Households with hard floors and carpets want them vacuumed and mopped every day without touching dirt or wringing cloths. They need a lidar-guided robot vacuum and mop with a docking station. The station charges it, empties its dust, refills its water and washes its mops. It stands against a wall in a kitchen or hall, where water gets spilt, and one person must be able to carry the set.

The robot meets chair legs, low furniture, door sills, stairs, hair and crumbs. Carpets must stay dry. Owners should handle water after about ten mop washes and dust about once a month.

We are an appliance maker with moulding, a tool room and assembly lines. Our suppliers cover pressings, turned and headed parts, castings, extrusions, rubber, converted sheet, springs, motors and electronics.

| Need | Target or limit |
|---|---|
| Volume | 100,000 a year |
| Factory cost, complete | €170 |
| Supply | 230 V, 850 W; our stock lead with IEC C17 connector |
| Space with robot parked | 420 mm wide, 550 deep, 370 high |
| Mass, dry | 12 kg |
| Robot height | 130 mm |
| Passes between legs | 400 mm apart |
| Door sills | 20 mm |
| Carpet pile kept clear of wet mops | 12 mm |
| Run with everything on | 45 min |
| Recharge | 8 h |
| Suction at the floor | 3,000 Pa |
| Dust held | robot 0.3 L, station 1.5 L |
| Clean and dirty water | 1.5 L each |
| Safety | IEC 60335-1 and 60335-2-2 |

**Design reasoning**

## What the floor and the wall ask for
I budget 3.9 kg for the robot and 6 kg for the dry station. The robot weighs 38 N. If carpet drags at a fifth of that, each drive tyre must push 3.8 N. On a level floor the hardest push comes when the tyres slip: 19 N on each at a friction of 0.8, or 15 N. In the station, the containers that fill by suction see the highest load.

## Water and dust above the robot
Containers beside the parked robot would need 358 + 114 = 472 mm of width, and the limit is 420. I put them in a row above the bay instead: clean water, dirty water and dust, at 122 mm pitch in a station 376 mm wide. The robot backs in, so its mops, dust port and charging plates all meet the station at the tail. Its nose stays outside over a ramp, which keeps the shell 251 mm deep.

## Wheels in the middle, mops at the tail
The drive wheels stand on the robot's centre line, so it turns on the spot. The caster and battery are in front, the roller is 30 mm ahead of the axle, and the bin and mops are behind.

A flat dragged cloth is cheaper, but the station would need a moving scrubber to wash it. Two spinning pads scrub themselves on the studs of a fixed tray, so I take those. They are 144 mm across at 146 mm centres.

## One gear set for six drives
Wheels, roller, side brush and mops all need slow torque from cheap brushed motors. One stage of 12 and 45 teeth, module 0.7, gives 3.75:1. Three stages give 52.7:1, and two give 14.1:1 for the roller. I count on 93% per stage.

| Drive | Needs | Motor and gears give | Speed |
|---|---|---|---|
| Wheel | 3.8 N × 35 mm = 0.13 N m | 4 mN m × 52.7 × 0.8 = 0.17 N m | 83 rpm, 0.3 m/s |
| Mop | 3.8 N × 0.8 × 49 mm = 0.15 N m | 5 mN m × 52.7 × 0.8 = 0.21 N m | 170 rpm |
| Side brush | 1.7 N at 88 mm = 0.15 N m | 0.21 N m | 170 rpm |
| Roller | 0.06 N m | 6 mN m × 14.1 × 0.86 = 0.07 N m | 1,100 rpm |

A worm of the same ratio at about 50% efficiency would leave a mop 0.13 N m, which is too little. It would also need its own tools.

Acetal and nylon gears alternate, except in the roller drive, where the shared parts put acetal on acetal. Steel spindles run in sintered bushes. A wheel's slip torque is 15 N × 35 mm = 0.53 N m, below the drive's 0.8 N m peak. The wheel's middle stands 9.5 mm inboard of its first bush's middle, so 19 N bends the 5 mm steel to about 15 MPa.

## Keeping tyres, roller and mops on the floor
Each wheel sits on a 56 mm arm with its motor on the pivot, so the motor hardly moves. The arm drops 32 degrees. Its spring, at 0.16 N/mm and 39 mm of stretch, pulls with 6.2 N plus its initial tension. A switch reports a dropped wheel.

The roller housing floats on two pivots. A rubber bellows carries the air from it to the bin.

The mop carrier hangs from a yoke on two posts, and springs round them press it down. On a level floor each spring is squeezed 6 mm at 0.27 N/mm. Together they add 3.2 N to about 2.8 N of weight, so the pads press with 6 N, or 7.6 N at the end of the float. A small gearmotor lifts the yoke 20 mm on an M4 screw. At its driver's limit of 8 mN m it pulls about 19 N, and the screw holds its place without current.

## Dirty water that never meets a pump
Pumping sump water directly would send hair and grit through the pump's valves. An air pump evacuates the dirty tank instead, and the water follows. The lift from sump to pipe end is 0.29 m, or 2.9 kPa of the pump's 15. A float valve shuts the suction pipe when the tank is full.

An 800 W motor draws the robot's dust into a 2 L bag at up to 25 kPa. On the canister's 194 × 161 mm side that gives 0.38 × 0.025 × 161² / 3.2² = 24 MPa. A 1.8 mm wall would see 76 MPa, which is beyond ABS's yield of about 40 MPa. The two suction containers therefore have 3.2 mm walls, and the clean tank 1.8 mm; repeated pulls at 24 MPa are to be tested.

Spills collect in the well under the containers and drain to the sump. Chimneys 12 mm high keep them out of the dust ports. The base, bay liner, well, motor can and rear panel, which lie nearest the mains parts, are flame-retardant ABS; the outer shell is plain ABS.

## How 100,000 a year shapes the pieces
Most rigid parts are moulded ABS with 1.6 to 3.2 mm walls and mostly 0.6 degrees of draft. Folded sheet would need many joints to match the ribs, bosses and ducts. The station shell is drawn over 328 mm with 0.52 degrees, which costs 3 mm a side. Slides form its bay and rear opening.

To hold the cost:
- Shafts are cold headed with their hexagon and steps instead of turned.
- The roller's tube and fins are cut from extrusions.
- Foam seals and mop pads are die cut.
- Side brush and mops share one gear case.

## Bought units, leads and hoses
Lidar, camera, fan, motors, pumps, battery, bag, filter and supply are bought. The pack holds 14.4 V × 5.2 Ah = 75 Wh. The inlet is an IEC C18, which takes the stock lead.

The main board stands over the battery. No two of its sockets take the same plug, except left and right pairs with equal pin-out. Leads to the moving arms, roller and mops have slack. Hoses have 2 mm bores in the robot and 4 mm in the station.

## Building it and getting back in
Gear modules are built on the bench. Battery contacts, caster and sensors go into the chassis first, then brush units and wheels, fan, ducts and tank, the mop unit, the board, the bumper and the top shell. Battery, roller, guard, side brush and mop discs go on from below. The station stacks upward from its base. Once the well is in, hoses and sensor leads are joined through a hatch in the rear panel.

The owner lifts out bin, containers and wash tray by hand. Roller guard and lid need no tools, and the mop discs pull off their magnets.

## Check against the brief
| Target | Verdict |
|---|---|
| Volume | Likely by process: moulding, heading, extrusion and die cutting all suit it; mould and line hours are to be worked out |
| Cost | Not costed, which must be done against €170 before release; shared gears, brushed motors, headed shafts and die-cut seals serve it |
| Supply | To be measured: 800 W motor plus 40 W out of the supply, whose losses may use up the last 10 W; if so, charging must pause during emptying. The C18 inlet fits |
| Parked size | Met for the product itself: 376 × 487 × 332 mm over ramp and rear screw heads; a stray bristle makes the depth 504, and whether the mains plug fits in the 46 mm left is to be tested |
| Mass | Met on estimate: 9.9 kg, which one person can carry; to be weighed |
| Robot height | Met: 118 mm |
| Legs 400 mm apart | Met: 358 mm over the bumper lip; when it turns on the spot, the side brush's stiff arms sweep a 390 mm circle and only its soft bristles reach further |
| Sills | To be tested: skids leave the caster 8.6 mm of a 20 mm sill to climb, and I expect it to manage about 12 mm; the tyres' treads must catch the edge, and the raised pads drag behind |
| Carpet pile | Met on the level: pads rise to 17 mm; tail sag may take about 1.6 mm. Missed while the nose climbs a 20 mm sill: the pads then touch a carpet behind it |
| Run | To be tested: 75 Wh at about 76 W (fan 30, brushed motors 42, the rest 4) gives 59 min |
| Recharge | To be tested: 5.2 Ah at about 1 A, a little over 5 h |
| Suction | To be tested: the fan is rated 4,000 Pa before duct losses |
| Dust | Met: bin about 0.4 L, bag about 1.75 L round its inlet pipe |
| Water | Met: clean about 3 L; dirty 2.1 L at its level sensor |
| Ten washes, a month of dust | To be tested: a wash may use 0.2 L, so ten fill 2 L of the dirty tank's 2.1 L; a day may bring 65 ml of dust, which fills the bag in 27 days |
| Stairs | To be tested: four cliff sensors guard the nose; none guards the tail, which needs one before it may back toward stairs |
| Hair, crumbs | To be tested: crumbs pass a 16 mm high bellows; hair may wind on the roller |
| Safety | To be tested, with spills, stalled motors and glow wire; plain ABS that fails near live parts must become flame-retardant |

The small caster saves height at the nose, but pushed on its own it cannot climb beyond its 14 mm radius; I expect about 12 mm. The bottom cover therefore has two sloped skids beside the caster, 7.5 mm above the floor. A 20 mm sill lifts them 12.5 mm, which is 12.5 × 131 / 144 = 11.4 mm at the wheel and leaves it 8.6 mm to climb.

At a friction of 0.8 the tyres climb only about 8 mm square on, so their treads must catch the sill's edge. Raising 19 N then takes 19 N × 32 mm = 0.6 N m, below the drive's 0.8 N m peak. With the caster on the sill, the tail tips down by 20 × 169 / 131 = 26 mm at the pads' rear edge. The pads are raised only 17 mm, so they drag on the floor behind and can wet a carpet there. Before release a trial must show that caster, side brush and tyres cross a 20 mm sill with the pads dragging. If the treads slip, they must be deeper. The wet carpet stays open: the pads must rise to 26 + 12 = 38 mm above the floor and the chassis's tail with them, or stay in the station, for which the model has no release yet.

These weak spots remain:
- The roller's driver stops it at about 0.2 N m, though motor and gears could give 0.3.
- The roller's gear case runs 1.5 mm above a hard floor; if it scrapes on carpet or tile joints, it needs a smaller output gear.
- The mop pump and the cliff and wall sensors are glued in, which makes them slow to replace.

design.py (build123d, millimetres) builds the pieces and their assembly, and ends with product, the parts list, where each made piece names the folder of its shop programs. Its other words: bodies: what moves as one, the first standing still; joins: how the copies of a body hold; joints: a tree, each at 0 in the pose drawn; stops: copies that meet at the end of a range; couples: gears, screws, belts and cables; followers: pushed along until they touch; springs: their two ends; cables: drawn only; order: each copy with the way it comes from, and how far; show: about six seconds of the product at work; bends: pressed aside as the other moves; yearly: how many are made in a year; spec: the ratings, loads, sizes and flows of such a product; drives: what moves each axis; tools: tool points with their payload. Part 1 of 5:

FILE: design.py
"""Lidar vacuum and mop robot, docked in its washing and emptying station."""
import math

from build123d import *


# ---------------------------------------------------------------- sizes
WALL, THIN, DRAFT = 2, 1.6, 0.6
SHUT_OFF = 3  # lean of an edge along which the halves of a mould shut on each other
PLAY, TIGHT, SEAM = 0.3, 0.04, 0.2  # running fit, press fit and resting gap of mouldings
BOSS_D, PILOT_D, CLEAR_D, HEAD_ROOM = 6, 2.3, 3.2, 6.6  # ST2.9 tapping screws
LUG_D, SMALL_PILOT_D, SMALL_CLEAR_D = 5, 1.75, 2.5  # ST2.2 tapping screws
GRIP = 8.5  # depth of a pilot hole
CUP_D, CUP_BORE, CUP_H = 9.6, 6.5, 7.5  # a lug that drops over its boss and is screwed from above
MAGNET_D, MAGNET_H, GLUE = 6, 3, 0.1
STRETCH = 0.975  # bore of rubber that is drawn over its core
SQUEEZE = 1  # of a 3 mm foam strip

# Robot: origin on the floor under its centre, nose toward -y, its left toward +x
DOCKED = (0, -50, 15)
FOOT_R, FOOT_Z, SHOULDER_R, SHOULDER_Z, RIM_Z, SKIN = 178, 26.5, 175.5, 91, 96.5, 2.2
LID_R, LID_Z = 161.5, 93.5
DECK_Z = LID_Z - WALL
CEILING_Z = DECK_Z - WALL
BUMPER_END, SHELL_START = 7.5, 14.5
LIP_R, LIP_Z, LIP_END = 180, 33.5, -18
WINDOW_W, WINDOW_H, WINDOW_R, WINDOW_Z, GLASS_Y, FRAME = 66, 41, 6, 60, -169.5, 5
FRAME_GATE = (0, WINDOW_Z + WINDOW_H / 2 + 0.8)
LIDAR_AT, TURRET_R, TURRET_Z, BROW_Z, COLLAR_R, COLLAR_Z = (0, -30), 39, 118, 108.5, 41, 98
TURRET_POST_R, TURRET_POST_D, TURRET_POST_ANGLES, LIDAR_EYES = (34.9, 35.8), 5.1, (30, 150, 270), 66
BUTTON_Y, BUTTON_D, STRIP_W, KEY_X = -105, 20, 52, 18
DISH_AT, DISH, DISH_DEEP = (0, 148), (26, 18), 4  # a finger lifts the lid here
VENT_D, VENT_PITCH, VENT_TOP, VENT_ROWS, VENT_COLUMNS, VENT_START, VENT_STEP = 3.4, 7.4, 85, 7, 13, 12, 1.2

# Chassis and what stands on it
BELLY_Z, COVER_Z, COVER_EDGE = 25, 17, -66.5
FLOOR_Z = BELLY_Z + WALL
NOSE_R, NOSE_Z, TAIL_R = 171.4, 36, 175.5
POST_D, POST_Z = 11, 82.4
POSTS = [(97, 7.6), (-97, 7.6), (72, 139), (-72, 139)]
RIB_Z, GUSSET_X = 52, 47
SKIDS_X, SKID_Z, SKID_Y = (-45, 0, 45), 7.5, (-98, -70)
COVER_SCREWS = [(-62, -73), (97, -79), (-35, -128), (88, -120)]
LID_MAGNETS = [(110, -85), (-110, -85), (110, 106), (-110, 106)]
BATTERY_BOX, BATTERY_H, BATTERY_PAD = (-52, 86, -108, -70), 38, (90, 24, 3, 2)  # eight 18650 cells, 18 x 65
BOARD_BOX, BOARD_Z, BOARD_T = (-78, 78, -123, -69), 66, 1.6
BOARD_SCREWS = [(-46, -74), (73, -74), (-36, -117), (36, -117)]
TACT_H, TACT_D, KEY_GRIP, KEY_TRAVEL, KEY_GAP = 5, 3.5, 1.1, 0.25, 0.6
JST = {"ZH": (1.5, 4.5, 5.6), "PH": (2, 6, 8), "XH": (2.5, 7, 9.8)}  # pitch, height of the header, and height with its plug
PLUG_PITCH, BATTERY_PITCH = JST["PH"][0], JST["XH"][0]
# Series, ways, x, y, turn. No two sockets take the same plug, but for the left and right of a pair, which share their pin-out
SOCKETS = {"right wheel": ("PH", 6, -60, -74, 0), "lidar": ("PH", 5, -34, -74, 0), "mops": ("PH", 7, -18, -74, 0), "lift": ("ZH", 5, -3.5, -74, 0), "receiver": ("ZH", 4, 6.5, -74, 0),
           "fan": ("XH", 4, 18, -74, 0), "roller": ("PH", 2, 29, -74, 0), "plates": ("XH", 2, 42, -74, 0), "left wheel": ("PH", 6, 56, -74, 0), "battery": ("XH", 9, 63.5, -92, 90),
           "speaker": ("ZH", 2, 74, -108, 90), "side brush": ("PH", 3, -65, -118, 0), "right sensors": ("ZH", 6, -50, -118, 0), "camera": ("PH", 4, 0, -118, 0), "left sensors": ("ZH", 6, 52, -118, 0)}
BATTERY_LEAD, CONTACT_BLOCK = (81, -86), (7, 14)
LIDAR_LUGS = [(x, LIDAR_AT[1] + y) for x in (-36, 36) for y in (-20, 20)]
CAMERA_Z, CAMERA_Y, CAMERA_LUGS = 42, -160.7, [(-36, -146), (36, -146)]
SENSOR = (14, 8, 10)
CLIFFS = [(36, -156, 0), (-36, -156, 0), (133, -88, 56), (-133, -88, -56)]
WALL_SENSOR_AT, WALL_EYE_Z, RECEIVER_AT = (-163, -26), 47, (0, 169.5)
CARPET_AT, CARPET_D, SPEAKER_AT, SPEAKER_D = (72, -124), 14, (112, -100), 26
PLATE_X, PLATE_Y, PLATE_Z, PLATE_W, PLATE_H, PLATE_FOOT, PLATE_HOLE, PLATE_T = 56, 167.5, 33, 12, 15, 12, 7, 0.5

# Bumper guides, springs and switches
BUMP = 4
GUIDE_X, GUIDE_W, GUIDE_FRONT, SPRING_SEAT_Y, GUIDE_BACK, GUIDE_FIN = 54, 7, -150, -136, -125, 1.8
BUMPER_SPRING = dict(wire=0.4, outer=6, active_coils=9, free_length=20)
SWITCH, SWITCH_PEGS, PLUNGER_OUT = (12.8, 6.5, 5.8), [(-3.25, 4.6), (3.25, 4.6)], 2.5
BUMP_SWITCH, BUMP_RIB_Y = (78, -142.5, 38), -147.8

# Gears of all six drives; heights run from the motor's plate
MODULE, PINION_TEETH, WHEEL_TEETH, SHIFT, BACKLASH, PRESSURE_ANGLE = 0.7, 12, 45, 0.3, 0.14, 20
STAGE = WHEEL_TEETH / PINION_TEETH
CENTRES = MODULE * (PINION_TEETH + WHEEL_TEETH) / 2
FACE, WEB, LAYER, FIRST_LAYER, CLUSTER_H, COLLAR_H = 4, 2.2, 4.5, 1, 8.6, 0.6
CASE_R, DEEP, SHALLOW = 18.7, 14.6, 10.1
PIN_D, PIN_SEAT, PINS = 2, 1.97, {DEEP: (16, (-1.1, -0.3)), SHALLOW: (12, (-0.8,))}  # length of the pins, and where each starts
MOUNT, BRUSH_MOUNT = (2, 6.4, 17, 3), (2.3, 10, 16, 2.5)  # shaft, boss, screw centres and thread of motors 370 and 520, and of motor 385
SHAFT_D, HEX_AF, HEX_H, BUSH_D, BUSH_H, SEAT_H, BUSH_BOSS_D = 5, 8, 4, 8, 3, 4, 11.5
SPINDLE_L, AXLE_L, NECK_END = 18.2, 34, 28
GEAR_SEAT_D, GEAR_SEAT_L, TIP_D = 4.5, 4.4, 4  # each shaft steps down, so that its knurl passes the first bush freely
WHEEL_MOTOR, BRUSH_MOTOR, FLAT_MOTOR = (24.4, 30.8), (27.7, 38), (33, 23)

# Wheels and their arms
TYRE_D, TYRE_W, RIM_D, WHEEL_X, TREADS, SPOKES = 70, 16, 62, 112, 24, range(0, 360, 60)
ARM_L, ARM_TILT, ARM_DROP, ARM_X, TUBE_R, TUBE_L, TRUNNION_D = 56, 7, 32, 132, 14, 25, 8
PIVOT_Y, PIVOT_Z = -ARM_L * math.cos(math.radians(ARM_TILT)), TYRE_D / 2 + ARM_L * math.sin(math.radians(ARM_TILT))
ARM_RUN = (ARM_L - CENTRES) / 2
ARM_RISE = math.sqrt(CENTRES**2 - ARM_RUN**2)
ARM_AXES = [(0, 0), (ARM_RUN, ARM_RISE), (ARM_L - ARM_RUN, ARM_RISE), (ARM_L, 0)]
ARM_LUGS = [(28, 29), (28, -18.2), (74, 10), (-12, -10)]
LEVER_L, LEVER_T, EYE_R = 42, 4.2, 3.4
HOUSING_BOX, HOUSING_Z = (108, 153.5, -76.5, 39), 74
HOUSING_SCREWS = [(120, -78.7), (105.8, 28), (155.7, 10)]
TIE_AT, TIE_Z = (143, 31), 86.5  # the deck is screwed to each wheel housing, so that the top shell carries the tail
ANCHOR_X, ANCHOR_Y, DROP_SWITCH_X, ARM_STOP_Y = ARM_X + DEEP - 1.5, 20, 133, -16
WHEEL_SPRING = dict(wire=0.7, outer=7.5, active_coils=42, free_length=42)  # the arms stay on their stops when the mops take part of the weight
CASTER_Y, CASTER_D, CASTER_W, TRAIL = -139, 28, 20, 8
FORK_Z, WELL_D, CASTER_WELL_Z, STEM_D, STEM_L, STEM_HEAD, STEM_Z = 29, 48, 37.2, 4, 19, (7, 1.6), 48.2
CASTER_PIN_D, CASTER_PIN_L, CASTER_PIN_HEAD = 3, 26, (5, 1.2)

# Roller and its floating housing
ROLLER_Y, ROLLER_Z, ROLLER_D, ROLLER_ENDS, CORE_D, FINS = -30, 20, 41, (-86, 72), 20, 6
TROUGH_R, TROUGH_ENDS, SKIRT_Z, GUARD_Z = 23, (-95, 79), 7, 4.5
HOOD_X, HOOD_Y, HOOD_Z, THROAT = 32, 4, 57, (-26, 26, 35, 53)
FLOAT_Z, FLOAT, FLOAT_PIN_D, CRADLE_X = 45, 11, 6, 37
BRUSH_LEAN = 12
CAP_W, CAP_T, RUNNERS_X = 16, 6.6, (-80, -8, 68)
HOOKS_X, HOOK_W, HOOK_Z, BAR_H, BARB, TOE_Y, LATCH_Y, LATCH_Z = (-55, 55), 12, 18, 5, 0.8, -56, 0.4, 31
SEAT_WALL_Y, SLEEVE_L = (6.8, 8.4), 9  # the wall that carries the bellows, and how far its sleeve reaches toward the throat
SQUEEGEE = [(-13, GUARD_Z), (-10.4, GUARD_Z), (-8.4, 0), (-9.1, 0)]

# Side brush
SIDE_AT, SIDE_TURN, BRISTLE_R, BRISTLE_ANGLE = (-97, -113), 75, 88, 217

# Mops; drawn raised
MOP_X, MOP_Y, MOP_Z, LIFT, PAD_D, PAD_BORE, PAD_T, PAD_Z, DISC_D = 73, 97, 64, 20, 144, 26, 5, 17, 132
LIFT_MOTOR, LIFT_SCREW_D, LIFT_SCREW_L, LIFT_PITCH, LIFT_SCREWS = (12, 10, 30), 4, 28.5, 0.7, [(-11.6, MOP_Y), (11.6, MOP_Y)]
LIFT_GUIDES, GUIDE_PIN_D, GUIDE_PIN_L, SLEEVE = [(-25, MOP_Y), (25, MOP_Y)], 3, 60, (55, 74)
YOKE_Z, NUT_Z, HANGERS, HANGER_D, HANGER_WASHER, MOP_FLOAT = 80, 85, [(-14.5, MOP_Y), (14.5, MOP_Y)], 4.6, (8, 2.7, 0.8), 6
MOP_SPRING = dict(wire=0.6, outer=9, active_coils=7, free_length=17)  # with the carrier's weight, two press the pads down with 4 to 8 N
TANK_BOX, TANK_Z, TANK_SCREWS, TANK_BARBS = (-40, 40, 136, 160), 66, [(-44.5, 148), (44.5, 148)], [(-26, 146), (26, 146)]
OVERFLOW_AT, OVERFLOW_D, OVERFLOW_BORE, TANK_PEG = (-14, 148), 8.2, 5, (0, 148)
PUMP_H, PUMP_BARBS = 21, [(0, 126), (-9, 119), (9, 119)]
STUB_D, STUB_BORE = 3, 1.2  # for silicone hose of 2 mm bore
PUMP_BOX, DRIPS, REFILL_Z, VALVE_D = (-15, 15, 115, 129), [(-27, 127), (27, 127)], 79, 12

# Bin, fan and ducts
BIN_BOX, BIN_Z, BIN_WALL, FILTER_X = (-81, 81, 11.5, 68.5), 87.5, 1.8, (58, 70)
BIN_CATCH_W, BIN_CATCH_DROP, PRESS_PAD_H = 16, 27, 10.5
DUCT_X, DUCT_Z, MOUTH, EMPTY_Z, EMPTY_MOUTH, EMPTY_WINDOW = 83.4, 53, (45, 65, 49), 63, (32, 64, 59), (34.5, 61.5, 32.6, 54.6)
GASKET_T, FLAP, FLAP_AT, INLET_FLAP, INLET_FLAP_Z = 4, (30, 27, 0.8, 1), (48, 44.9), (54, 23, 0.5, 2), 45.5
FAN_AT, FAN_D, FAN_LUGS, FAN_DUCT_SCREWS = (118, 72), 60, [(114, 106), (96, 45.5)], [(135.8, 96.5), (92, 38.2)]
PORT_X, PORT_ZS, EMPTY_DUCT_W, EMPTY_DUCT_SCREWS = (-123, -105), (32.5, 53.5), 23, [(-128.8, 72), (-94.2, 128)]

# Station: origin on the floor under the middle of its face
HALF_W, DEPTH, TOP_Z, BOW_R, FRONT_R, BACK_R, SHELL_T, SHELL_DRAFT = 188, 251, 329, 1150, 42, 32, 3, 0.52
BAY_Z, BAY_EDGE, COVER_T = 139, 35.5, 3
LIGHT_Z, LIGHT_PITCH, LIGHT_W, LIGHT_H = 148, 14.5, 3, 11
TANK_PITCH, JOINT_X, POCKET_W, POCKET_Y, POCKET_R, POCKET_DEEP, HANDLE_W = 122, 60.5, 90, (57, 197), 14, 24, 28
FILLER_AT, FILLER_W, FILLER_H = (8, 218), 58, 20
BASE_X, SOLE_Z, BASE_Z, SEAM_Y, RAMP_Y, RAMP_R, RAMP_Z, PLATE = 177, 1, 26, -43, -234, 33, 14, 2.5
RAMP_RISE = [(RAMP_Y, 1.8), (-214, 10.7), (-195, RAMP_Z)]
TRACK_X, RIB_PITCH, RIB_H, RIB_COUNT, LANE_X, CHANNEL_X, CHANNEL_DEEP = (96, 151), 5.5, 1, 34, 26, 90, 3
CHOCK_Y, CHOCK_H = DOCKED[1] - 11, 2.4  # a rib that keeps each wheel in the dock
BASE_STEP = [(SEAM_Y, 15), (-32, 16.5), (-20, BASE_Z)]

# Inside of the station
BASE_BACK, BASIN_R, BASIN_Z, RAMP_PEGS = 241, 76, 4, [(-165, -52), (165, -52)]
BASE_GATE, TRAY_GATE, PEG_SLOT = (22, 150), (0, MOP_Y + DOCKED[1]), 1.5  # the far peg may stand so much to either side
FEET = [(x, y) for x in (-163, 163) for y in (-5, 205)] + [(-60, 225), (60, 225)]
LINER_X, LINER_Y, FACET, FACET_ANGLE, RISER_D, DUST_BORE = 178.5, 136, 200.5, 40, 50, 34
LINER_SCREWS = [(-160.5, 85.2), (160.5, 85.2), (-79, 142.2), (79, 142.2)]
WELL_BOX, WELL_Z, WELL_T, SINK, WELL_SCREWS = (-181, 181, 26, 238), 160, 2.2, 1.2, [(-150, 42), (150, 40), (45, 126), (-66, 62)]
TUB_W, TUB_Y, TUB_R, TUB_Z, TUB_WALL = 114, (29, 235), 18, 163, 1.8
SEALED_Y, SEALED_WALL, LID_GASKET_T = (32, 232), 3.2, 3  # dirty tank and dust canister stand under suction
HANDLE_SCREWS, CATCH_W, LOOP_W, LOOP_DROP, LUG_DROP, LUG_OUT = [(0, 64), (0, 190)], 12, 22, 23, 17, 1.4
DUST_IN, DUST_OUT, CLEAN_OUT, DIRTY_PORTS = (TANK_PITCH, 75), (TANK_PITCH, 188), (-TANK_PITCH, 205), [(-22, 213), (22, 213)]
CLEAN_SPIGOT, SPILL_DRAIN, VALVE_PIN_D, TUB_PLAY = (CLEAN_OUT[0] + 5.2, CLEAN_OUT[1]), (-8, 192), 4.4, 0.4
CHIMNEY_D, CHIMNEY_Z, GRILLE_PITCH, FILTER_Z, DUST_PIPE_Z, WATER_PIPE_Z, HOOD_END_Z = 33, 172, 5.6, 176, 280, 299, 285
SEAT_MAGNET, REED = (24, 132), (14, 8, 4)  # in the floor of the dirty tank and of the dust canister, about each one's middle
MOTOR_CAN_D, MOTOR_FOOT_D, MOTOR_FILTER_D = 100, 64, 60
DUST_SEAL_D, WATER_SEAL_D, WATER_SEAL_BORE, SEAL_T, SEAL_GAP = 48, 27, 16, 4.6, 3
TRAY_Z, STUD_Z, SUMP_X, SUMP_Y, GRIP_AT = 18, 13, 15, 109.5, (0, -14)
WASH_AT, SPILL_AT, PICKUP_AT, HEAD_X, HEAD_BACK, HEAD_Z, HEAD_H, HEAD_SCREWS = (0, 101), (-8, 116), (8, 116), 12.5, 141, 33.5, 9, [(-19, 130.5), (19, 130.5)]
HOSE_D, HOSE_BORE, EXHAUST_AT, TRAY_SENSOR_X, TRAY_SENSOR_Z, TRAY_LEAD_Y = 5.6, 4, (-130, 234), 42, 15, 148
SPOUT_L, SPOUT, PORT_SEAL, PORT_SEAL_T, CENTRING_ANGLES = 18.7, (28, 23), (42, 36), 6, (62, 118)
NOZZLE_D, NOZZLE_COLLAR_D, NOZZLE_STUB = 8, 16, (5, 4)
PANEL_X, PANEL_SCREWS, INLET, INLET_AT = 136, [(x, z) for x in (-144, 144) for z in (40, 165, 300)], (27, 19.5), (36, 90)
INLET_SCREWS = [(INLET_AT[0] + x, INLET_AT[1]) for x in (-20, 20)]
HATCH, HATCH_LAP = (-118, 2, 40, 290), 5  # hoses and leads are joined through it, once the well is in
HATCH_SCREWS = [(x, z) for x in HATCH[:2] for z in HATCH[2:]]
CONTROL_BOX, CONTROL_Z, CONTROL_SCREWS = (-55, 55, 11, 57), 143, [(-50, 17), (50, 17), (-50, 52), (50, 52)]
SIDE_SOCKETS = {"motors": (10, -34, 52, 180), "supply": (3, -17.5, 52, 180), "bay": (5, -6, 52, 180), "levels": (6, 8.5, 52, 180), "seats": (4, 22, 52, 180)}  # no two take the same plug
SUPPLY_AT, BLOWER_AT, WATER_PUMP_AT, AIR_PUMP_AT = (5, 208), (-38, 152), (-115, 180), (-115, 216)
SUPPLY_FEET, BLOWER_FEET, PUMP_FEET, SUPPLY_H = 110, 62, 74, 32
BARBS, BARB_H, LEVEL_SENSORS = [(22, 6), (22, -6), (12, -6)], 36, [(-100, 180), (-15, 275)]
LEAF_W, LEAF_T, LEAF_Z, LEAF_FOOT, LEAF_ANGLE, LEAF_TIP = 10, 0.4, 104, 14, 28, 9


# ---------------------------------------------------------------- sketches and features
def polar(r, angle, about=(0, 0)):
    return about[0] + r * math.cos(math.radians(angle)), about[1] + r * math.sin(math.radians(angle))


def rect(x0, x1, y0, y1, r=0, grow=0):
    w, h = abs(x1 - x0) + 2 * grow, abs(y1 - y0) + 2 * grow
    with BuildSketch() as sketch:
        with Locations(((x0 + x1) / 2, (y0 + y1) / 2)):
            RectangleRounded(w, h, r) if r else Rectangle(w, h)
    return sketch.sketch


def tile(w, h, at=(0, 0), r=0, turn=0):
    return Pos(*at) * Rot(0, 0, turn) * rect(-w / 2, w / 2, -h / 2, h / 2, r)


def discs(d, *points):
    with BuildSketch() as sketch:
        Circle(d / 2)
    return [Pos(*p) * sketch.sketch for p in points or [(0, 0)]]


def disc(d, at=(0, 0)):
    return discs(d, at)[0]


def polygon(points, r=0):
    """r rounds every corner; a point (x, y, radius) rounds its own."""
    turning = sum(a[0] * b[1] - b[0] * a[1] for a, b in zip(points, [*points[1:], points[0]]))
    with BuildSketch() as sketch:
        Polygon(*(p[:2] for p in (points if turning > 0 else points[::-1])), align=None)
        if r:
            fillet(sketch.vertices(), r)
        for x, y, radius in (p for p in points if len(p) == 3):
            fillet(sketch.vertices().sort_by_distance((x, y))[0], radius)
    return sketch.sketch


def hexagon(across):
    return polygon([polar(across / math.sqrt(3), 60 * k) for k in range(6)])


def hull(*circles):
    """The outline of a belt round circles (x, y, r), given in their order round it."""
    if sum(a[0] * b[1] - b[0] * a[1] for a, b in zip(circles, [*circles[1:], circles[0]])) < 0:
        circles = circles[::-1]
    pairs = list(zip(circles, [*circles[1:], circles[0]]))
    normals = [math.degrees(math.atan2(b[1] - a[1], b[0] - a[0]) - math.acos((a[2] - b[2]) / math.dist(a[:2], b[:2]))) for a, b in pairs]
    with BuildSketch() as sketch:
        with BuildLine():
            for k, (a, b) in enumerate(pairs):
                middle = normals[k - 1] + (normals[k] - normals[k - 1]) % 360 / 2
                ThreePointArc(*(polar(a[2], n, a) for n in (normals[k - 1], middle, normals[k])))
                Line(polar(a[2], normals[k], a), polar(b[2], normals[k], b))
        make_face()
    return sketch.sketch


def slot(a, b, width):
    return hull((*a, width / 2), (*b, width / 2))


def prisms(sketches, z0, z1, draft=None, on=Plane.XY, r=0):
    """Extrusions from z0 to z1 that narrow by the draft on their way; walls to 3 mm go without. r rounds their far end."""
    height, solids = abs(z1 - z0), []
    taper = (DRAFT if height > 3.01 else 0) if draft is None else draft
    for sketch in sketches if isinstance(sketches, list) else [sketches]:
        for face in sketch.faces():
            solid = extrude(face if face.normal_at().Z > 0 else -face, height, taper=taper, mode=Mode.PRIVATE).solid()
            if r:
                solid = solid.fillet(r, solid.edges().group_by(Axis.Z)[-1])
            solids.append(on.location * Pos(0, 0, z0) * (solid if z1 > z0 else solid.mirror(Plane.XY)))
    return solids


def prism(*sizes, **options):
    return prisms(*sizes, **options)[0]


def pad(*sizes, **options):
    add(prisms(*sizes, **options))


def pocket(*sizes, **options):
    add(prisms(*sizes, **options), mode=Mode.SUBTRACT)


def trim(*sizes, **options):
    add(prisms(*sizes, **options), mode=Mode.INTERSECT)


def blend(sketches, z, r):
    """Rounds the root of the walls that stand along those outlines at that height."""
    outlines = [Pos(0, 0, z) * sketch.face().outer_wire() for sketch in (sketches if isinstance(sketches, list) else [sketches])]
    level = [edge for edge in edges() if all(abs((edge @ u).Z - z) < 0.01 for u in (0, 0.5, 1))]
    fillet([edge for edge in level if any(outline.distance_to(edge @ 0.5) < 0.3 for outline in outlines)], r)


def roots(solid, features):
    """The edges along which those features grow out of the rest of the solid."""
    bare = [edge for feature in features for edge in feature.edges()]
    on = lambda point, shapes: any(shape.distance_to(point) < 0.001 for shape in shapes)
    return solid.edges().filter_by(lambda edge: on(edge @ 0.5, features) and not on(edge @ 0.5, bare))


def shut_off(height):
    """How far an edge of that height leans where the halves of a mould shut along it."""
    return height * math.tan(math.radians(SHUT_OFF))


def holes(d, points, z0, z1, on=Plane.XY):
    pocket(discs(d, *points), z0, z1, 0, on)


def pilots(d, points, mouth, end):
    """Cored holes with draft, d across at half their depth."""
    pocket(discs(d + abs(end - mouth) * math.tan(math.radians(DRAFT)), *points), mouth, end, DRAFT)


def lead_in(d, points, mouth, way, on=Plane.XY, size=0.4):
    """Chamfers the mouths of holes that run from the height mouth upward (way 1) or downward (-1)."""
    pocket(discs(d + 2 * size + 0.2, *points), mouth - way * 0.1, mouth + way * (size + 0.1), 45, on)


def bosses(points, root, tip, d=BOSS_D, pilot=PILOT_D, depth=GRIP, on=Plane.XY):
    way = 1 if root > tip else -1
    pad(discs(d + 2 * abs(tip - root) * math.tan(math.radians(DRAFT)), *points), root, tip, DRAFT, on)
    holes(pilot, points, tip, tip + way * depth, on)
    lead_in(pilot, points, tip, way, on, 0.3)


def cup_bores(points, z):
    return prisms(discs(CUP_BORE, *points), z, z + CUP_H)


def cup_lugs(points, z):
    pad(discs(CUP_D, *points), z, z + CUP_H + WALL)
    add(cup_bores(points, z), mode=Mode.SUBTRACT)
    holes(CLEAR_D, points, z + CUP_H, z + CUP_H + WALL)


def cup_bosses(points, z):
    bosses(points, z, z + CUP_H, depth=GRIP - 0.5)


def turned(points, mode=Mode.ADD):
    return revolve(Plane.XZ * polygon(points), Axis.Z, mode=mode)


def side_profile(points, x0, x1):
    return prism(polygon(points), x0, x1, 0, Plane.YZ)


def flank_r(z):
    return FOOT_R + (SHOULDER_R - FOOT_R) * (z - FOOT_Z) / (SHOULDER_Z - FOOT_Z)


def flank_cone(out, z0=20, z1=SHOULDER_Z):
    return turned([(0, z0), (flank_r(z0) + out, z0), (flank_r(z1) + out, z1), (0, z1)], Mode.PRIVATE).solid()


def both(x, y):
    return [(x, y), (-x, y)]


def handed(points, side):
    return [(x, side * y) for x, y in points]


def catch(y, way):
    """An arm of the bin's lid with its back at y; its pad snaps into a window of the bin, where a finger presses it free."""
    tip = BIN_Z - BIN_CATCH_DROP
    pad(rect(-BIN_CATCH_W / 2, BIN_CATCH_W / 2, y, y - way * THIN), BIN_Z, tip)
    press_pad = [(-0.6, 0.2), (-0.2, 0.2), (0.7, 3), (0.7, PRESS_PAD_H), (-0.6, PRESS_PAD_H)]
    add(side_profile([(y + way * u, tip + z) for u, z in press_pad], 1 - BIN_CATCH_W / 2, BIN_CATCH_W / 2 - 1))


def catch_window():
    tip = BIN_Z - BIN_CATCH_DROP
    return rect(0.8 - BIN_CATCH_W / 2, BIN_CATCH_W / 2 - 0.8, tip + 0.4, tip + PRESS_PAD_H + 0.1)


# ---------------------------------------------------------------- robot: skin
TURRET_POSTS = [polar(TURRET_POST_R[1], a, LIDAR_AT) for a in TURRET_POST_ANGLES]
SPIGOTS = both(GUIDE_X, (SPRING_SEAT_Y + GUIDE_BACK) / 2)
VENTS = [(polar(SHOULDER_R, VENT_START + VENT_STEP * c)[1], VENT_TOP - VENT_PITCH * (r + c % 2 / 2)) for c in range(VENT_COLUMNS) for r in range(VENT_ROWS)]
FLANGE_Z = CEILING_Z - PLAY
SHELL_GATE = polar(35.2, 90, LIDAR_AT)
BUMPER_INSIDE = [(168.7, FLANGE_Z - WALL), (169.1, 93), (170.4, 94.3), (SHOULDER_R - SKIN, 90.3), (FOOT_R - SKIN, FOOT_Z)]
SHELL_INSIDE = [(164.3, CEILING_Z), (164.5, 94.3, WALL / 2), (flank_r(91.8) - SKIN, 91.8, WALL / 2), (FOOT_R - SKIN, FOOT_Z)]


def window_outline(grow):
    return rect(-WINDOW_W / 2, WINDOW_W / 2, WINDOW_Z - WINDOW_H / 2, WINDOW_Z + WINDOW_H / 2, WINDOW_R + grow, grow)


def button_strip(grow):
    reach = (STRIP_W - BUTTON_D) / 2
    return slot((-reach, BUTTON_Y), (reach, BUTTON_Y), BUTTON_D + 2 * grow)


def turret_posts(about, grow=0):
    return [slot(*(polar(r, a, about) for r in TURRET_POST_R), TURRET_POST_D + 2 * grow) for a in TURRET_POST_ANGLES]


def guide_strips(y0, y1):
    """What stands inside the bumper's two guide frames"""
    return [rect(x - GUIDE_W / 2 + SEAM, x + GUIDE_W / 2 - SEAM, y0, y1) for x, _ in SPIGOTS]


def bumper_cores():
    """The window, and the wall sensor's eye"""
    return prism(window_outline(WALL - SEAM), 182, 163, 0, Plane.XZ), prism(tile(14, 8, (WALL_SENSOR_AT[1], WALL_EYE_Z), 2), -182, -166, 0, Plane.YZ)


def make_bumper():
    with BuildPart() as bumper:
        turned([(FOOT_R, FOOT_Z), (SHOULDER_R, SHOULDER_Z), (171.3, RIM_Z), (169.3, RIM_Z), (167.1, 94), (166.9, FLANGE_Z, WALL / 2), (153, FLANGE_Z), (153, FLANGE_Z - WALL), *BUMPER_INSIDE])
        lip = turned([(FOOT_R - 1, FOOT_Z), (LIP_R, FOOT_Z), (LIP_R - 0.2, LIP_Z - 1.2), (FOOT_R - 1, LIP_Z + 0.6)], Mode.PRIVATE)
        add(lip & prism(rect(-200, 200, -200, LIP_END), FOOT_Z - 1, LIP_Z + 2, 10))
        trim(rect(-200, 200, -200, BUMPER_END), FOOT_Z - 1, RIM_Z + 1)
        # Guide frames that hold the springs, and ribs that press the switches
        pad([rect(x - GUIDE_W / 2, x + GUIDE_W / 2, GUIDE_FRONT, GUIDE_BACK + 0.1, 2, 1.8) for x, _ in SPIGOTS], FLANGE_Z, POST_Z + SEAM)
        pocket([rect(x - GUIDE_W / 2, x + GUIDE_W / 2, GUIDE_FRONT, GUIDE_BACK + 0.1) for x, _ in SPIGOTS], POST_Z, FLANGE_Z + 1)
        inside = turned([(0, 30), (flank_r(30) - 1, 30), (SHOULDER_R - 1, 90.6), (170.9, 95.4), (0, 95.4)], Mode.PRIVATE)
        ribs = prisms([rect(x - 1.15, x + 1.15, -165, BUMP_RIB_Y + 0.6) for x, _ in both(*BUMP_SWITCH[:2])], 95, BUMP_SWITCH[2])
        add([rib & inside for rib in ribs])
        fillet(roots(bumper.part, ribs).sort_by(SortBy.LENGTH)[-4:], WALL / 2)
        add(bumper_cores(), mode=Mode.SUBTRACT)
    return bumper.part


def window_mouth():
    return prism(window_outline(0.6), FOOT_R + 2, -GLASS_Y - 1, 13, Plane.XZ)


def make_window_frame():
    with BuildPart() as frame:
        pad(window_outline(FRAME + 3), FOOT_R - 10, FOOT_R + 3, 25, Plane.XZ)
        add(flank_cone(1.6), mode=Mode.INTERSECT)
        add(flank_cone(0), mode=Mode.SUBTRACT)
        add(prism(window_outline(WALL - SEAM), FOOT_R + 3, -GLASS_Y, on=Plane.XZ) & flank_cone(1))
        add(window_mouth(), mode=Mode.SUBTRACT)
    return frame.part


def make_window():
    with BuildPart() as window:
        pad(window_outline(0.5), -GLASS_Y - 1.5, -GLASS_Y, on=Plane.XZ)
        holes(3.4, [FRAME_GATE], -GLASS_Y - 1.5, -GLASS_Y, Plane.XZ)  # it clears the scar of the frame's gate
    return window.part


def shell_cores():
    """Exhaust holes in the left flank."""
    vents = prisms(discs(VENT_D, *VENTS), 180, 150, 0, Plane.YZ)
    ports = prisms(rect(*PORT_X, *PORT_ZS, 2, 0.4), -180, -112, on=Plane.XZ)
    return vents, ports + prisms([disc(VALVE_D + GLUE, (0, REFILL_Z)), tile(12, 6, (0, FLOOR_Z + 6), 1)], -180, -168, 0, Plane.XZ)


def rear_sector():
    return prism(rect(-200, 200, SHELL_START, 200), FOOT_Z - 1, RIM_Z + 1)


def bin_recess():
    return prism(rect(*BIN_BOX, 3.6, 0.6), DECK_Z, CEILING_Z - 11)


def tie_wells():
    return prisms(discs(HEAD_ROOM, *both(*TIE_AT)), DECK_Z, TIE_Z + WALL, DRAFT)


def plate_notches():
    return prisms([tile(PLATE_W + 2, 30, p) for p in both(PLATE_X, PLATE_Y + 8)], FOOT_Z - 1, PLATE_Z + PLATE_H + 1)


def make_top_shell():
    with BuildPart() as shell:
        turned([(FOOT_R, FOOT_Z), (flank_r(93.5), 93.5), (164.7, RIM_Z), (162.5, RIM_Z), (162.3, DECK_Z, THIN / 2), (150, DECK_Z), (150, CEILING_Z), *SHELL_INSIDE])
        add(rear_sector(), mode=Mode.INTERSECT)
        pad(disc(2 * LID_R), CEILING_Z, DECK_Z)
        with Locations(LIDAR_AT):
            add(turned([(37, DECK_Z), (COLLAR_R, DECK_Z), (COLLAR_R - 0.1, 95.2), (38.6, COLLAR_Z), (37.2, COLLAR_Z)], Mode.PRIVATE))
        blend(disc(2 * COLLAR_R, LIDAR_AT), DECK_Z, PLAY)
        pocket(turret_posts(LIDAR_AT, -0.1), COLLAR_Z + 1, DECK_Z)  # close sockets take a knock on the cap off its screws
        pocket([disc(65, LIDAR_AT), button_strip(PLAY), *discs(SMALL_CLEAR_D, *TURRET_POSTS)], CEILING_Z, DECK_Z)
        # Bin recess, finger dish, magnet seats, bosses, sprue stud, and the fingers that hold brush pivots and lift guides
        pad(rect(*BIN_BOX, 5, 2.4), CEILING_Z, CEILING_Z - 10)
        blend(rect(*BIN_BOX, 5, 2.4), CEILING_Z, WALL / 2)
        add(bin_recess(), mode=Mode.SUBTRACT)
        pad(tile(DISH[0] + 2 * WALL, DISH[1] + 2 * WALL, DISH_AT, 6), CEILING_Z, DECK_Z - DISH_DEEP - WALL)
        pocket(tile(*DISH, DISH_AT, 4), DECK_Z, DECK_Z - DISH_DEEP)
        pad(discs(13, *LID_MAGNETS), CEILING_Z, DECK_Z - 2 * MAGNET_H - 1.7)
        pocket(discs(9.6, *LID_MAGNETS), DECK_Z, DECK_Z - MAGNET_H - SEAM)
        holes(MAGNET_D + GLUE, LID_MAGNETS, DECK_Z, DECK_Z - 2 * MAGNET_H - SEAM)
        pad(guide_strips(SPRING_SEAT_Y + GUIDE_FIN + SEAM, GUIDE_BACK - GUIDE_FIN - SEAM), CEILING_Z, POST_Z)
        holes(PILOT_D, SPIGOTS, POST_Z, POST_Z + GRIP - 0.5)
        bosses(POSTS + LIDAR_LUGS, CEILING_Z, POST_Z, depth=GRIP - 0.5)
        pad([tile(2.4, 7, p) for p in both(CRADLE_X, 0)], CEILING_Z, FLOAT_Z + FLOAT_PIN_D / 2 + SEAM)
        bosses(LIFT_GUIDES, CEILING_Z, NUT_Z + 0.1, pilot=GUIDE_PIN_D + SEAM, depth=3.2)
        pad(disc(4.4, SHELL_GATE), DECK_Z, COLLAR_Z)
        # Wells under the lid, for the screws into the wheel housings
        pad(discs(HEAD_ROOM + 2 * THIN, *both(*TIE_AT)), CEILING_Z, TIE_Z, DRAFT)
        add(tie_wells(), mode=Mode.SUBTRACT)
        holes(CLEAR_D, both(*TIE_AT), TIE_Z, TIE_Z + WALL)
        add(plate_notches() + [core for cores in shell_cores() for core in cores], mode=Mode.SUBTRACT)
    return shell.part


def make_lid():
    with BuildPart() as lid:
        pad(disc(2 * LID_R), DECK_Z, LID_Z)
        chamfer(lid.edges().group_by(Axis.Z)[-1], 0.5)
        pocket([disc(2 * (COLLAR_R + PLAY), LIDAR_AT), button_strip(PLAY)], DECK_Z, LID_Z)
        pocket(tile(DISH[0], 2 * (LID_R - DISH_AT[1]), (0, LID_R), 4), DECK_Z, LID_Z)  # finger notch
        pad(discs(9, *LID_MAGNETS), DECK_Z, DECK_Z - MAGNET_H)  # magnet cups
        holes(MAGNET_D + GLUE, LID_MAGNETS, DECK_Z - MAGNET_H, DECK_Z)
    return lid.part


def make_turret_cap():
    posts = [polar(TURRET_POST_R[1], a) for a in TURRET_POST_ANGLES]
    with BuildPart() as cap:
        pad(disc(2 * TURRET_R), BROW_Z, TURRET_Z, 3)
        fillet(cap.edges().group_by(Axis.Z)[-1], 1.2)
        pocket(disc(2 * (TURRET_R - 2.4)), BROW_Z, TURRET_Z - WALL, 3, r=WALL / 2)
        pad(turret_posts((0, 0)), TURRET_Z - WALL + 0.5, DECK_Z)
        holes(SMALL_PILOT_D, posts, DECK_Z, DECK_Z + GRIP)
        lead_in(SMALL_PILOT_D, posts, DECK_Z, 1, size=0.3)
    return cap.part


def key(face, flange, stem):
    """A button's cap, the flange under the deck and the stem to its switch"""
    under = CEILING_Z - KEY_GAP
    pad(face, under, LID_Z + SEAM, 1.5)
    pad(flange, under - THIN, under)
    pocket(disc(9.6, stem), under - THIN, LID_Z - THIN)
    seat = BOARD_Z + BOARD_T + TACT_H
    pad(disc(6, stem), LID_Z - THIN, seat - KEY_GRIP)
    holes(TACT_D - TIGHT, [stem], seat - KEY_GRIP, seat)
    pocket(disc(2.9, stem), seat, LID_Z - THIN)


def make_start_button():
    with BuildPart() as button:
        key(disc(BUTTON_D), [disc(BUTTON_D), tile(5, BUTTON_D + 4)], (0, 0))
    return button.part


def make_side_button():
    face = (Pos(0, -BUTTON_Y) * button_strip(0) & rect(5, STRIP_W, -BUTTON_D, BUTTON_D)) - disc(BUTTON_D + 2 * PLAY)
    with BuildPart() as button:
        key(face, [face, tile(5, BUTTON_D + 4, (KEY_X - 3, 0))], (KEY_X, 0))
    return button.part


# ---------------------------------------------------------------- robot: chassis
def switch_pegs(x, y):
    return [(x + dx, y + dy) for dx, dy in SWITCH_PEGS]


def sensor_outlines(grow):
    spots = CLIFFS + [(*RECEIVER_AT, 0), (*WALL_SENSOR_AT, 90)]
    return [tile(SENSOR[0] + 2 * grow, SENSOR[1] + 2 * grow, (x, y), turn=a) for x, y, a in spots]


def floor_windows(grow):
    grille = [polar(7, a, SPEAKER_AT) for a in range(0, 360, 60)]
    return [tile(10 + grow, 5 + grow, (x, y), 1, a) for x, y, a in CLIFFS] + discs(CARPET_D - 3 + grow, CARPET_AT) + discs(3, SPEAKER_AT, *grille)


GUIDE_PIN_Z = FLOOR_Z + 1

def make_chassis():
    x0, x1, _, y1 = HOUSING_BOX
    battery_top = COVER_Z + WALL + BATTERY_H + WALL
    bump_pegs = [p for x, y in both(*BUMP_SWITCH[:2]) for p in switch_pegs(x, y)]
    housing_screws = [p for x, y in HOUSING_SCREWS for p in both(x, y)]
    side_lugs = [tuple(spot(SIDE_FRAME, p))[:2] for p in DRIVE_LUGS[1:]]
    with BuildPart() as chassis:
        pad([disc(2 * NOSE_R), disc(2 * TAIL_R) & rect(-200, 200, SHELL_START, 200)], BELLY_Z, FLOOR_Z)
        nose = turned([(NOSE_R, BELLY_Z), (NOSE_R, FLOOR_Z), (NOSE_R - 0.1, NOSE_Z), (NOSE_R - 1.6, NOSE_Z), (NOSE_R - 1.7, FLOOR_Z, THIN / 2), (NOSE_R - 4, FLOOR_Z), (NOSE_R - 4, BELLY_Z)], Mode.PRIVATE)
        add(nose & prism(rect(-200, 200, -200, HOUSING_BOX[2] - 3), FLOOR_Z, NOSE_Z))
        # Battery pocket, caster well, bumper guides and posts are hollow from below
        pad(rect(*BATTERY_BOX, 2.6 + WALL, 0.8 + WALL), FLOOR_Z, battery_top + WALL, r=WALL)
        blend(rect(*BATTERY_BOX, 2.6 + WALL, 0.8 + WALL), FLOOR_Z, WALL / 2)
        pocket(rect(*BATTERY_BOX, 2.6, 0.8), BELLY_Z, battery_top, r=WALL / 2)
        pocket(tile(*(size + GLUE for size in CONTACT_BLOCK), BATTERY_LEAD, 2), battery_top, battery_top + WALL)
        for d, top in ((WELL_D, FORK_Z + 3), (11, CASTER_WELL_Z)):
            pad(disc(d + 2 * THIN, (0, CASTER_Y)), FLOOR_Z, top + WALL, r=1.5 * THIN * (d == WELL_D))
        blend(disc(WELL_D + 2 * THIN, (0, CASTER_Y)), FLOOR_Z, THIN / 2)
        for d, top in ((WELL_D, FORK_Z + 3), (11, CASTER_WELL_Z)):
            pocket(disc(d, (0, CASTER_Y)), BELLY_Z, top, r=THIN / 2)
        bosses([(0, CASTER_Y)], CASTER_WELL_Z + WALL, STEM_Z - SEAM, 8, STEM_D + SEAM, 12)
        guides = [(x - POST_D / 2, x + POST_D / 2, GUIDE_FRONT - 1, GUIDE_BACK + 2) for x, _ in SPIGOTS]
        towers = [rect(*g, 4, 0.4) for g in guides] + discs(POST_D, *POSTS)
        pad(towers, FLOOR_Z, POST_Z)
        blend(towers, FLOOR_Z, THIN / 2)
        # Ribs span from post to post behind the brush, and tie the battery pocket to wheel housings and bumper guides
        rib_y = COVER_SCREWS[0][1]
        ribs = [rect(POSTS[1][0], POSTS[0][0], *SEAT_WALL_Y)]
        for side, wall in ((1, BATTERY_BOX[1]), (-1, BATTERY_BOX[0])):
            ribs += [rect(wall + side * THIN, side * (x0 - 1), rib_y - THIN / 2, rib_y + THIN / 2), slot((side * GUIDE_X, GUIDE_BACK + 1.5), (side * GUSSET_X, BATTERY_BOX[2] - WALL), THIN)]
        pad(ribs, FLOOR_Z, RIB_Z)
        blend(ribs, FLOOR_Z, WALL / 4)
        pocket([rect(*g, 2.4, 0.4 - THIN) for g in guides] + discs(POST_D - 2 * THIN, *POSTS), BELLY_Z, POST_Z - WALL)
        holes(CLEAR_D, POSTS + SPIGOTS, POST_Z - WALL, POST_Z)
        # One fin seats each bumper spring and the other stops the bumper, before the top shell goes on
        pad(guide_strips(SPRING_SEAT_Y, SPRING_SEAT_Y + GUIDE_FIN) + guide_strips(GUIDE_BACK - GUIDE_FIN, GUIDE_BACK), POST_Z, FLANGE_Z)
        # Openings for wheels, brush housing and spindles
        wheel_well = [(x0 + 3, -45), (ARM_X - 3.5, -45), (ARM_X - 3.5, -70), (x1 - 2.4, -70), (x1 - 2.4, y1 - 2.2), (x0 + 3, y1 - 2.2)]
        brush_well = [(-101, -65.5), (-8, -65.5), (-8, -58), (8, -58), (8, -65.5), (99, -65.5), (99, -5.6), (HOOD_X + 1.5, -5.6),
                      (HOOD_X + 1.5, HOOD_Y + 0.1), (-HOOD_X - 1.5, HOOD_Y + 0.1), (-HOOD_X - 1.5, -5.6), (-101, -5.6)]
        pocket([polygon(wheel_well), polygon([(-x, y) for x, y in wheel_well]), polygon(brush_well), *discs(17, *both(MOP_X, MOP_Y)),
                disc(BUSH_BOSS_D + PLAY, SIDE_AT), *floor_windows(0), disc(OVERFLOW_D + PLAY, OVERFLOW_AT), disc(LUG_D + SEAM, TANK_PEG)], BELLY_Z, FLOOR_Z)
        pocket([rect(x - HOOK_W / 2 - 3, x + HOOK_W / 2 + 3, -10, HOOD_Y + 1.2, 1) for x in HOOKS_X], BELLY_Z, FLOOR_Z)
        # The wall that carries the bellows, and the tongues that stand inside the rims of both ducts
        pad(rect(-HOOD_X - 1, HOOD_X + 1, *SEAT_WALL_Y), FLOOR_Z, HOOD_Z)
        pocket(polygon([(s * (THROAT[1] + PLAY + lean), z) for s, lean, z in ((-1, 0, THROAT[2] - PLAY), (1, 0, THROAT[2] - PLAY), (1, 0.4, HOOD_Z + 1), (-1, 0.4, HOOD_Z + 1))]),
               -SEAT_WALL_Y[0] + 1, -SEAT_WALL_Y[1] - 1, 0, Plane.XZ)
        for plan, span in ((fan_duct_plan(), (DUCT_X + 4, 150, 0, 120)), (emptying_duct_plan(), (-150, -DUCT_X - 4, 0, 112))):
            pad((offset(plan, -WALL - 0.1, mode=Mode.PRIVATE) - offset(plan, -WALL - 1.3, mode=Mode.PRIVATE)) & rect(*span), FLOOR_Z, FLOOR_Z + 2)
        # Saddles of the wheel arms and cradles of the brush housing
        for side in (1, -1):
            inner = prism(rect(side * x0, side * (x0 + 2.6), PIVOT_Y - 13.5, PIVOT_Y + 13.5), FLOOR_Z, PIVOT_Z - 8)
            outer = prism(rect(side * (x1 - 2.2), side * x1, PIVOT_Y - 4, PIVOT_Y + 4), FLOOR_Z, PIVOT_Z - 3)
            cradle = prism(rect(side * CRADLE_X - 1.8, side * CRADLE_X + 1.8, -5.5, SEAT_WALL_Y[0] + THIN / 2), FLOOR_Z, FLOAT_Z + 2.8)
            add([inner - prism(disc(2 * TUBE_R - SEAM, (PIVOT_Y, PIVOT_Z)), -200, 200, 0, Plane.YZ),
                 outer - prism(disc(TRUNNION_D + SEAM, (PIVOT_Y, PIVOT_Z)), -200, 200, 0, Plane.YZ),
                 cradle - prism(slot((0, FLOAT_Z), (0, FLOAT_Z + 9), FLOAT_PIN_D + SEAM), -200, 200, 0, Plane.YZ)])
        # Rim round the bin; seats of sensors, speaker and pump
        pad((rect(*BIN_BOX, 4, 1.3) & rect(-72, 72, 0, 100)) - rect(-HOOD_X, HOOD_X, 0, 20), FLOOR_Z, FLOOR_Z + 3)
        pocket(rect(*BIN_BOX, 3, -0.3), FLOOR_Z + 3, FLOOR_Z)
        seats = lambda g: sensor_outlines(g) + [disc(CARPET_D + 2 * g, CARPET_AT), disc(SPEAKER_D + 2 * g, SPEAKER_AT), rect(*PUMP_BOX, 0, g)]
        pad(seats(1.4), FLOOR_Z, FLOOR_Z + 3)
        pocket(seats(GLUE / 2), FLOOR_Z + 3, FLOOR_Z)
        # Bosses and screw holes
        bosses(BOARD_SCREWS[:2], battery_top + WALL, BOARD_Z, LUG_D, SMALL_PILOT_D, 5.6)
        bosses(BOARD_SCREWS[2:], FLOOR_Z, BOARD_Z, LUG_D, SMALL_PILOT_D, 5.6)
        bosses(CAMERA_LUGS, FLOOR_Z, CAMERA_Z)
        bosses(both(PLATE_X, PLATE_Y - PLATE_HOLE), FLOOR_Z, PLATE_Z, depth=7)
        bosses(LIFT_GUIDES, FLOOR_Z, SLEEVE[0] - LIFT - 0.1, 7, GUIDE_PIN_D - TIGHT, SLEEVE[0] - LIFT - 0.1 - GUIDE_PIN_Z)
        bosses(DRIPS, FLOOR_Z, FLOOR_Z + 6, STUB_D, STUB_BORE, 9)
        pad(discs(BOSS_D, *COVER_SCREWS), FLOOR_Z, BELLY_Z + GRIP + 1.2)
        holes(PILOT_D, COVER_SCREWS, BELLY_Z, BELLY_Z + GRIP)
        pad(discs(4, *bump_pegs), FLOOR_Z, BUMP_SWITCH[2])
        pad(discs(2 - GLUE, *bump_pegs), BUMP_SWITCH[2], BUMP_SWITCH[2] + 3)
        cup_bosses(FAN_DUCT_SCREWS + EMPTY_DUCT_SCREWS + LIFT_SCREWS, FLOOR_Z)  # no screw head stands under the belly where the mops turn
        bosses(TANK_SCREWS, FLOOR_Z, TANK_Z - WALL, LUG_D, SMALL_PILOT_D, 5.6)
        holes(CLEAR_D, housing_screws, BELLY_Z, FLOOR_Z)
        holes(SMALL_CLEAR_D, side_lugs, BELLY_Z, FLOOR_Z)
    return chassis.part


def cover_room():
    room = turned([(0, COVER_Z + WALL), (153.4, COVER_Z + WALL), (164.7, BELLY_Z), (0, BELLY_Z)], Mode.PRIVATE)
    return (room & prism(rect(-200, 200, -200, COVER_EDGE - WALL), BELLY_Z, COVER_Z + WALL, r=WALL / 2)) - prisms(discs(HEAD_ROOM + 2 * THIN, *COVER_SCREWS), COVER_Z + WALL, BELLY_Z)


def cover_notches():
    """They clear the wheel arms."""
    return prisms([rect(s * (ARM_X - 4), s * 170, -72, -60, 0, PLAY) for s in (1, -1)], COVER_Z - 1, BELLY_Z + 1, SHUT_OFF)


def make_bottom_cover():
    with BuildPart() as cover:
        turned([(0, COVER_Z), (154, COVER_Z), (168, BELLY_Z - 0.6), (168, BELLY_Z), (0, BELLY_Z)])
        trim(rect(-200, 200, -200, COVER_EDGE), BELLY_Z, COVER_Z)
        # Skids beside the caster that lift the nose onto a sill; the room above them trims their roots
        rise = side_profile([(CASTER_Y - 22, BELLY_Z - 0.6), (CASTER_Y - 5, SKID_Z), (CASTER_Y + 5, SKID_Z), (CASTER_Y + 19, COVER_Z), (CASTER_Y + 19, COVER_Z + 1)], -100, 100)
        add([skid & rise for skid in prisms([rect(x - 1, x + 1, CASTER_Y - 23, CASTER_Y + 20) for x in SKIDS_X[::2]], BELLY_Z, SKID_Z - 1)])
        add(cover_room(), mode=Mode.SUBTRACT)
        # Skids that lead a sill under the brush housing, and the sprue stud
        slope = side_profile([(SKID_Y[0], COVER_Z), (SKID_Y[1], SKID_Z), (COVER_EDGE, SKID_Z), (COVER_EDGE, COVER_Z)], -100, 100)
        add([skid & slope for skid in prisms([rect(x - 1, x + 1, SKID_Y[0] - 2, COVER_EDGE - 0.5) for x in SKIDS_X], COVER_Z, SKID_Z - 1)])
        pad(disc(4.4, (0, SKID_Y[1])), COVER_Z, SKID_Z)
        pocket(discs(HEAD_ROOM, *COVER_SCREWS), COVER_Z, BELLY_Z - WALL)
        holes(CLEAR_D, COVER_SCREWS, BELLY_Z - WALL, BELLY_Z)
        pocket([slot((0, CASTER_Y), (0, CASTER_Y - 40), WELL_D), disc(BUSH_BOSS_D + 3, SIDE_AT), *floor_windows(1)], COVER_Z - 1, BELLY_Z + 1)
        add(cover_notches(), mode=Mode.SUBTRACT)
    return cover.part


def make_battery_pad():
    with BuildPart() as foam:
        pad(tile(*BATTERY_PAD[:2], r=BATTERY_PAD[3]), 0, BATTERY_PAD[2])
    return foam.part


def make_charging_plate():
    with BuildPart() as plate:
        with BuildSketch(Plane.YZ):
            with BuildLine():
                FilletPolyline((-PLATE_FOOT, 0), (0, 0), (0, PLATE_H), radius=2 * PLATE_T)
                FilletPolyline((-PLATE_FOOT, PLATE_T), (-PLATE_T, PLATE_T), (-PLATE_T, PLATE_H), radius=PLATE_T)
                Line((-PLATE_FOOT, 0), (-PLATE_FOOT, PLATE_T))
                Line((0, PLATE_H), (-PLATE_T, PLATE_H))
            make_face()
        extrude(amount=PLATE_W / 2, both=True)
        holes(CLEAR_D, [(0, -PLATE_HOLE)], 0, PLATE_T)
    return plate.part


def circuit_board(box, screws):
    with BuildPart() as board:
        pad(rect(*box, 2), 0, BOARD_T)
        holes(SMALL_CLEAR_D, screws, 0, BOARD_T)
    return board.part


def make_main_board():
    return circuit_board(BOARD_BOX, BOARD_SCREWS)


def coil(sizes, length):
    with BuildPart() as spring:
        pad(disc(sizes["outer"]), 0, length, 0)
        holes(sizes["outer"] - 2 * sizes["wire"], [(0, 0)], 0, length)
    return spring.part


BUMPER_SPRING_L = SPRING_SEAT_Y - GUIDE_FRONT - 0.1


def make_bumper_spring():
    return coil(BUMPER_SPRING, BUMPER_SPRING_L)


# ---------------------------------------------------------------- robot: gears and their cases
def spot(frame, point, height=0):
    return frame.from_local_coords((*point, height))


def layer(k):
    return FIRST_LAYER + k * LAYER


def gear_outline(teeth):
    shift, angle = (SHIFT if teeth == PINION_TEETH else -SHIFT), math.radians(PRESSURE_ANGLE)
    pitch = MODULE * teeth / 2
    base, tip, root = pitch * math.cos(angle), pitch + MODULE * (0.92 + shift), pitch - MODULE * (1.25 - shift)
    involute = lambda a: math.tan(a) - a
    thick = MODULE * (math.pi / 2 + 2 * shift * math.tan(angle)) - BACKLASH / 2
    half = lambda r: math.degrees(thick / 2 / pitch + involute(angle) - involute(math.acos(min(1, base / r))))
    edges = []
    for k in range(teeth):
        on = lambda r, flank, tooth=k: polar(r, 360 * tooth / teeth + flank * half(r))
        edges += [Edge.make_three_point_arc(on(root, -1), on(pitch, -1), on(tip, -1)), Edge.make_line(on(tip, -1), on(tip, 1)),
                  Edge.make_three_point_arc(on(tip, 1), on(pitch, 1), on(root, 1)), Edge.make_line(on(root, 1), on(root, -1, k + 1))]
    with BuildSketch() as sketch:
        make_face(edges)
    return sketch.sketch


def gear_wheel(hub_d):
    pad(gear_outline(WHEEL_TEETH), 0, FACE, 0)
    pocket(disc(25) - disc(hub_d), 0, FACE - WEB)


def motor_pinion(bore):
    """It is pressed onto the knurl of its motor's shaft."""
    with BuildPart() as pinion:
        pad(gear_outline(PINION_TEETH), 0, LAYER, 0)
        holes(bore - TIGHT, [(0, 0)], 0, LAYER)
        lead_in(bore, [(0, 0)], 0, 1, size=0.3)
    return pinion.part


def make_pinion():
    return motor_pinion(MOUNT[0])


def make_roller_pinion():
    return motor_pinion(BRUSH_MOUNT[0])


def cluster_gear(collar):
    with BuildPart() as gear:
        gear_wheel(6)
        pad(gear_outline(PINION_TEETH), FACE, CLUSTER_H - collar, 0)
        if collar:
            pad(disc(5.2), CLUSTER_H - collar, CLUSTER_H)
        holes(PIN_D + 0.15, [(0, 0)], 0, CLUSTER_H)
        lead_in(PIN_D + 0.15, [(0, 0)], 0, 1, size=0.3)
    return gear.part


def make_acetal_cluster():
    """Its pinion ends in a plain collar: in the side brush and mop drives the output gear passes close over its teeth"""
    return cluster_gear(COLLAR_H)


def make_nylon_cluster():
    return cluster_gear(0)


def make_output_gear():
    with BuildPart() as gear:
        gear_wheel(11)
        pad(disc(9), FACE, GEAR_SEAT_L)
        holes(GEAR_SEAT_D - TIGHT, [(0, 0)], 0, GEAR_SEAT_L)
        for mouth, way in ((0, 1), (GEAR_SEAT_L, -1)):
            lead_in(GEAR_SEAT_D, [(0, 0)], mouth, way, size=0.1)
    return gear.part


def shaft_steps(journal, length):
    """Diameter and end of the journal, of the gear's knurled seat, and of the tip that runs in the lid's bush."""
    steps = [(SHAFT_D, journal), (GEAR_SEAT_D, journal + GEAR_SEAT_L), (TIP_D, length)]
    return steps if length > journal + GEAR_SEAT_L + 1 else steps[:2]


AXLE_AT, ROLLER_SPINDLE_AT = WHEEL_X + HEX_H + 0.5 - ARM_X, -SEAT_H - 0.5
SPINDLE_STEPS = shaft_steps(SPINDLE_L - GEAR_SEAT_L, SPINDLE_L)
ROLLER_SPINDLE_STEPS = shaft_steps(layer(1) - ROLLER_SPINDLE_AT, SPINDLE_L)
AXLE_STEPS = shaft_steps(layer(2) - AXLE_AT, AXLE_L)


def hexagon_shaft(steps):
    with BuildPart() as shaft:
        pad(hexagon(HEX_AF), -HEX_H, 0, 0)
        for d, end in steps:
            pad(disc(d), 0, end, 0)
        chamfer(shaft.edges().group_by(Axis.Z)[-1], 0.4)
    return shaft.part


def make_spindle():
    return hexagon_shaft(SPINDLE_STEPS)


def make_roller_spindle():
    return hexagon_shaft(ROLLER_SPINDLE_STEPS)


def make_axle():
    return hexagon_shaft(AXLE_STEPS)


def motor_holes(axes, mount):
    """The motor's two screws stand square to the first pair of gears."""
    toward = math.degrees(math.atan2(axes[1][1] - axes[0][1], axes[1][0] - axes[0][0]))
    return [polar(mount[2] / 2, toward + a, axes[0]) for a in (90, -90)]


def motor_side(axes, depth, pin_hole, mount=MOUNT, on=Plane.XY):
    """Spacers and holes of the plate that carries the motor; each gear pin is shut in between two blind holes."""
    loose = pin_hole > PIN_D
    for k, (at, start) in enumerate(zip(axes[1:-1], PINS[depth][1])):
        pad(disc(5.2, at), 0, layer(k) - SEAM, on=on)
        pocket(disc(pin_hole + 0.06 * loose, at), layer(k) - SEAM, start - 0.1 * loose, DRAFT * loose, on)
    pocket([disc(mount[1] + 0.1, axes[0]), *discs(mount[3] + SEAM, *motor_holes(axes, mount))], -WALL, 0, on=on)


def far_side(axes, depth, pin_hole):
    """Spacers and holes of the plate across from the motor."""
    length, starts = PINS[depth]
    for k, (at, start) in enumerate(zip(axes[1:-1], starts)):
        pad(disc(5.2, at), depth, layer(k) + CLUSTER_H + SEAM)
        holes(pin_hole, [at], layer(k) + CLUSTER_H + SEAM, start + length + 0.1 * (pin_hole > PIN_D))


def seat_mouth(at, mouth, way):
    pocket(disc(BUSH_D + 0.6, at), mouth, mouth + way * 0.6, 30)


def bush_seat(at, inner, outer):
    """The bush goes in at the lower end and stops on a lip; the gear or hub behind it keeps it there."""
    mouth = min(inner, outer)
    pad(disc(BUSH_BOSS_D, at), inner, outer)
    holes(SHAFT_D + 1, [at], inner, outer)
    holes(BUSH_D - TIGHT, [at], mouth, mouth + BUSH_H)
    seat_mouth(at, mouth, 1)
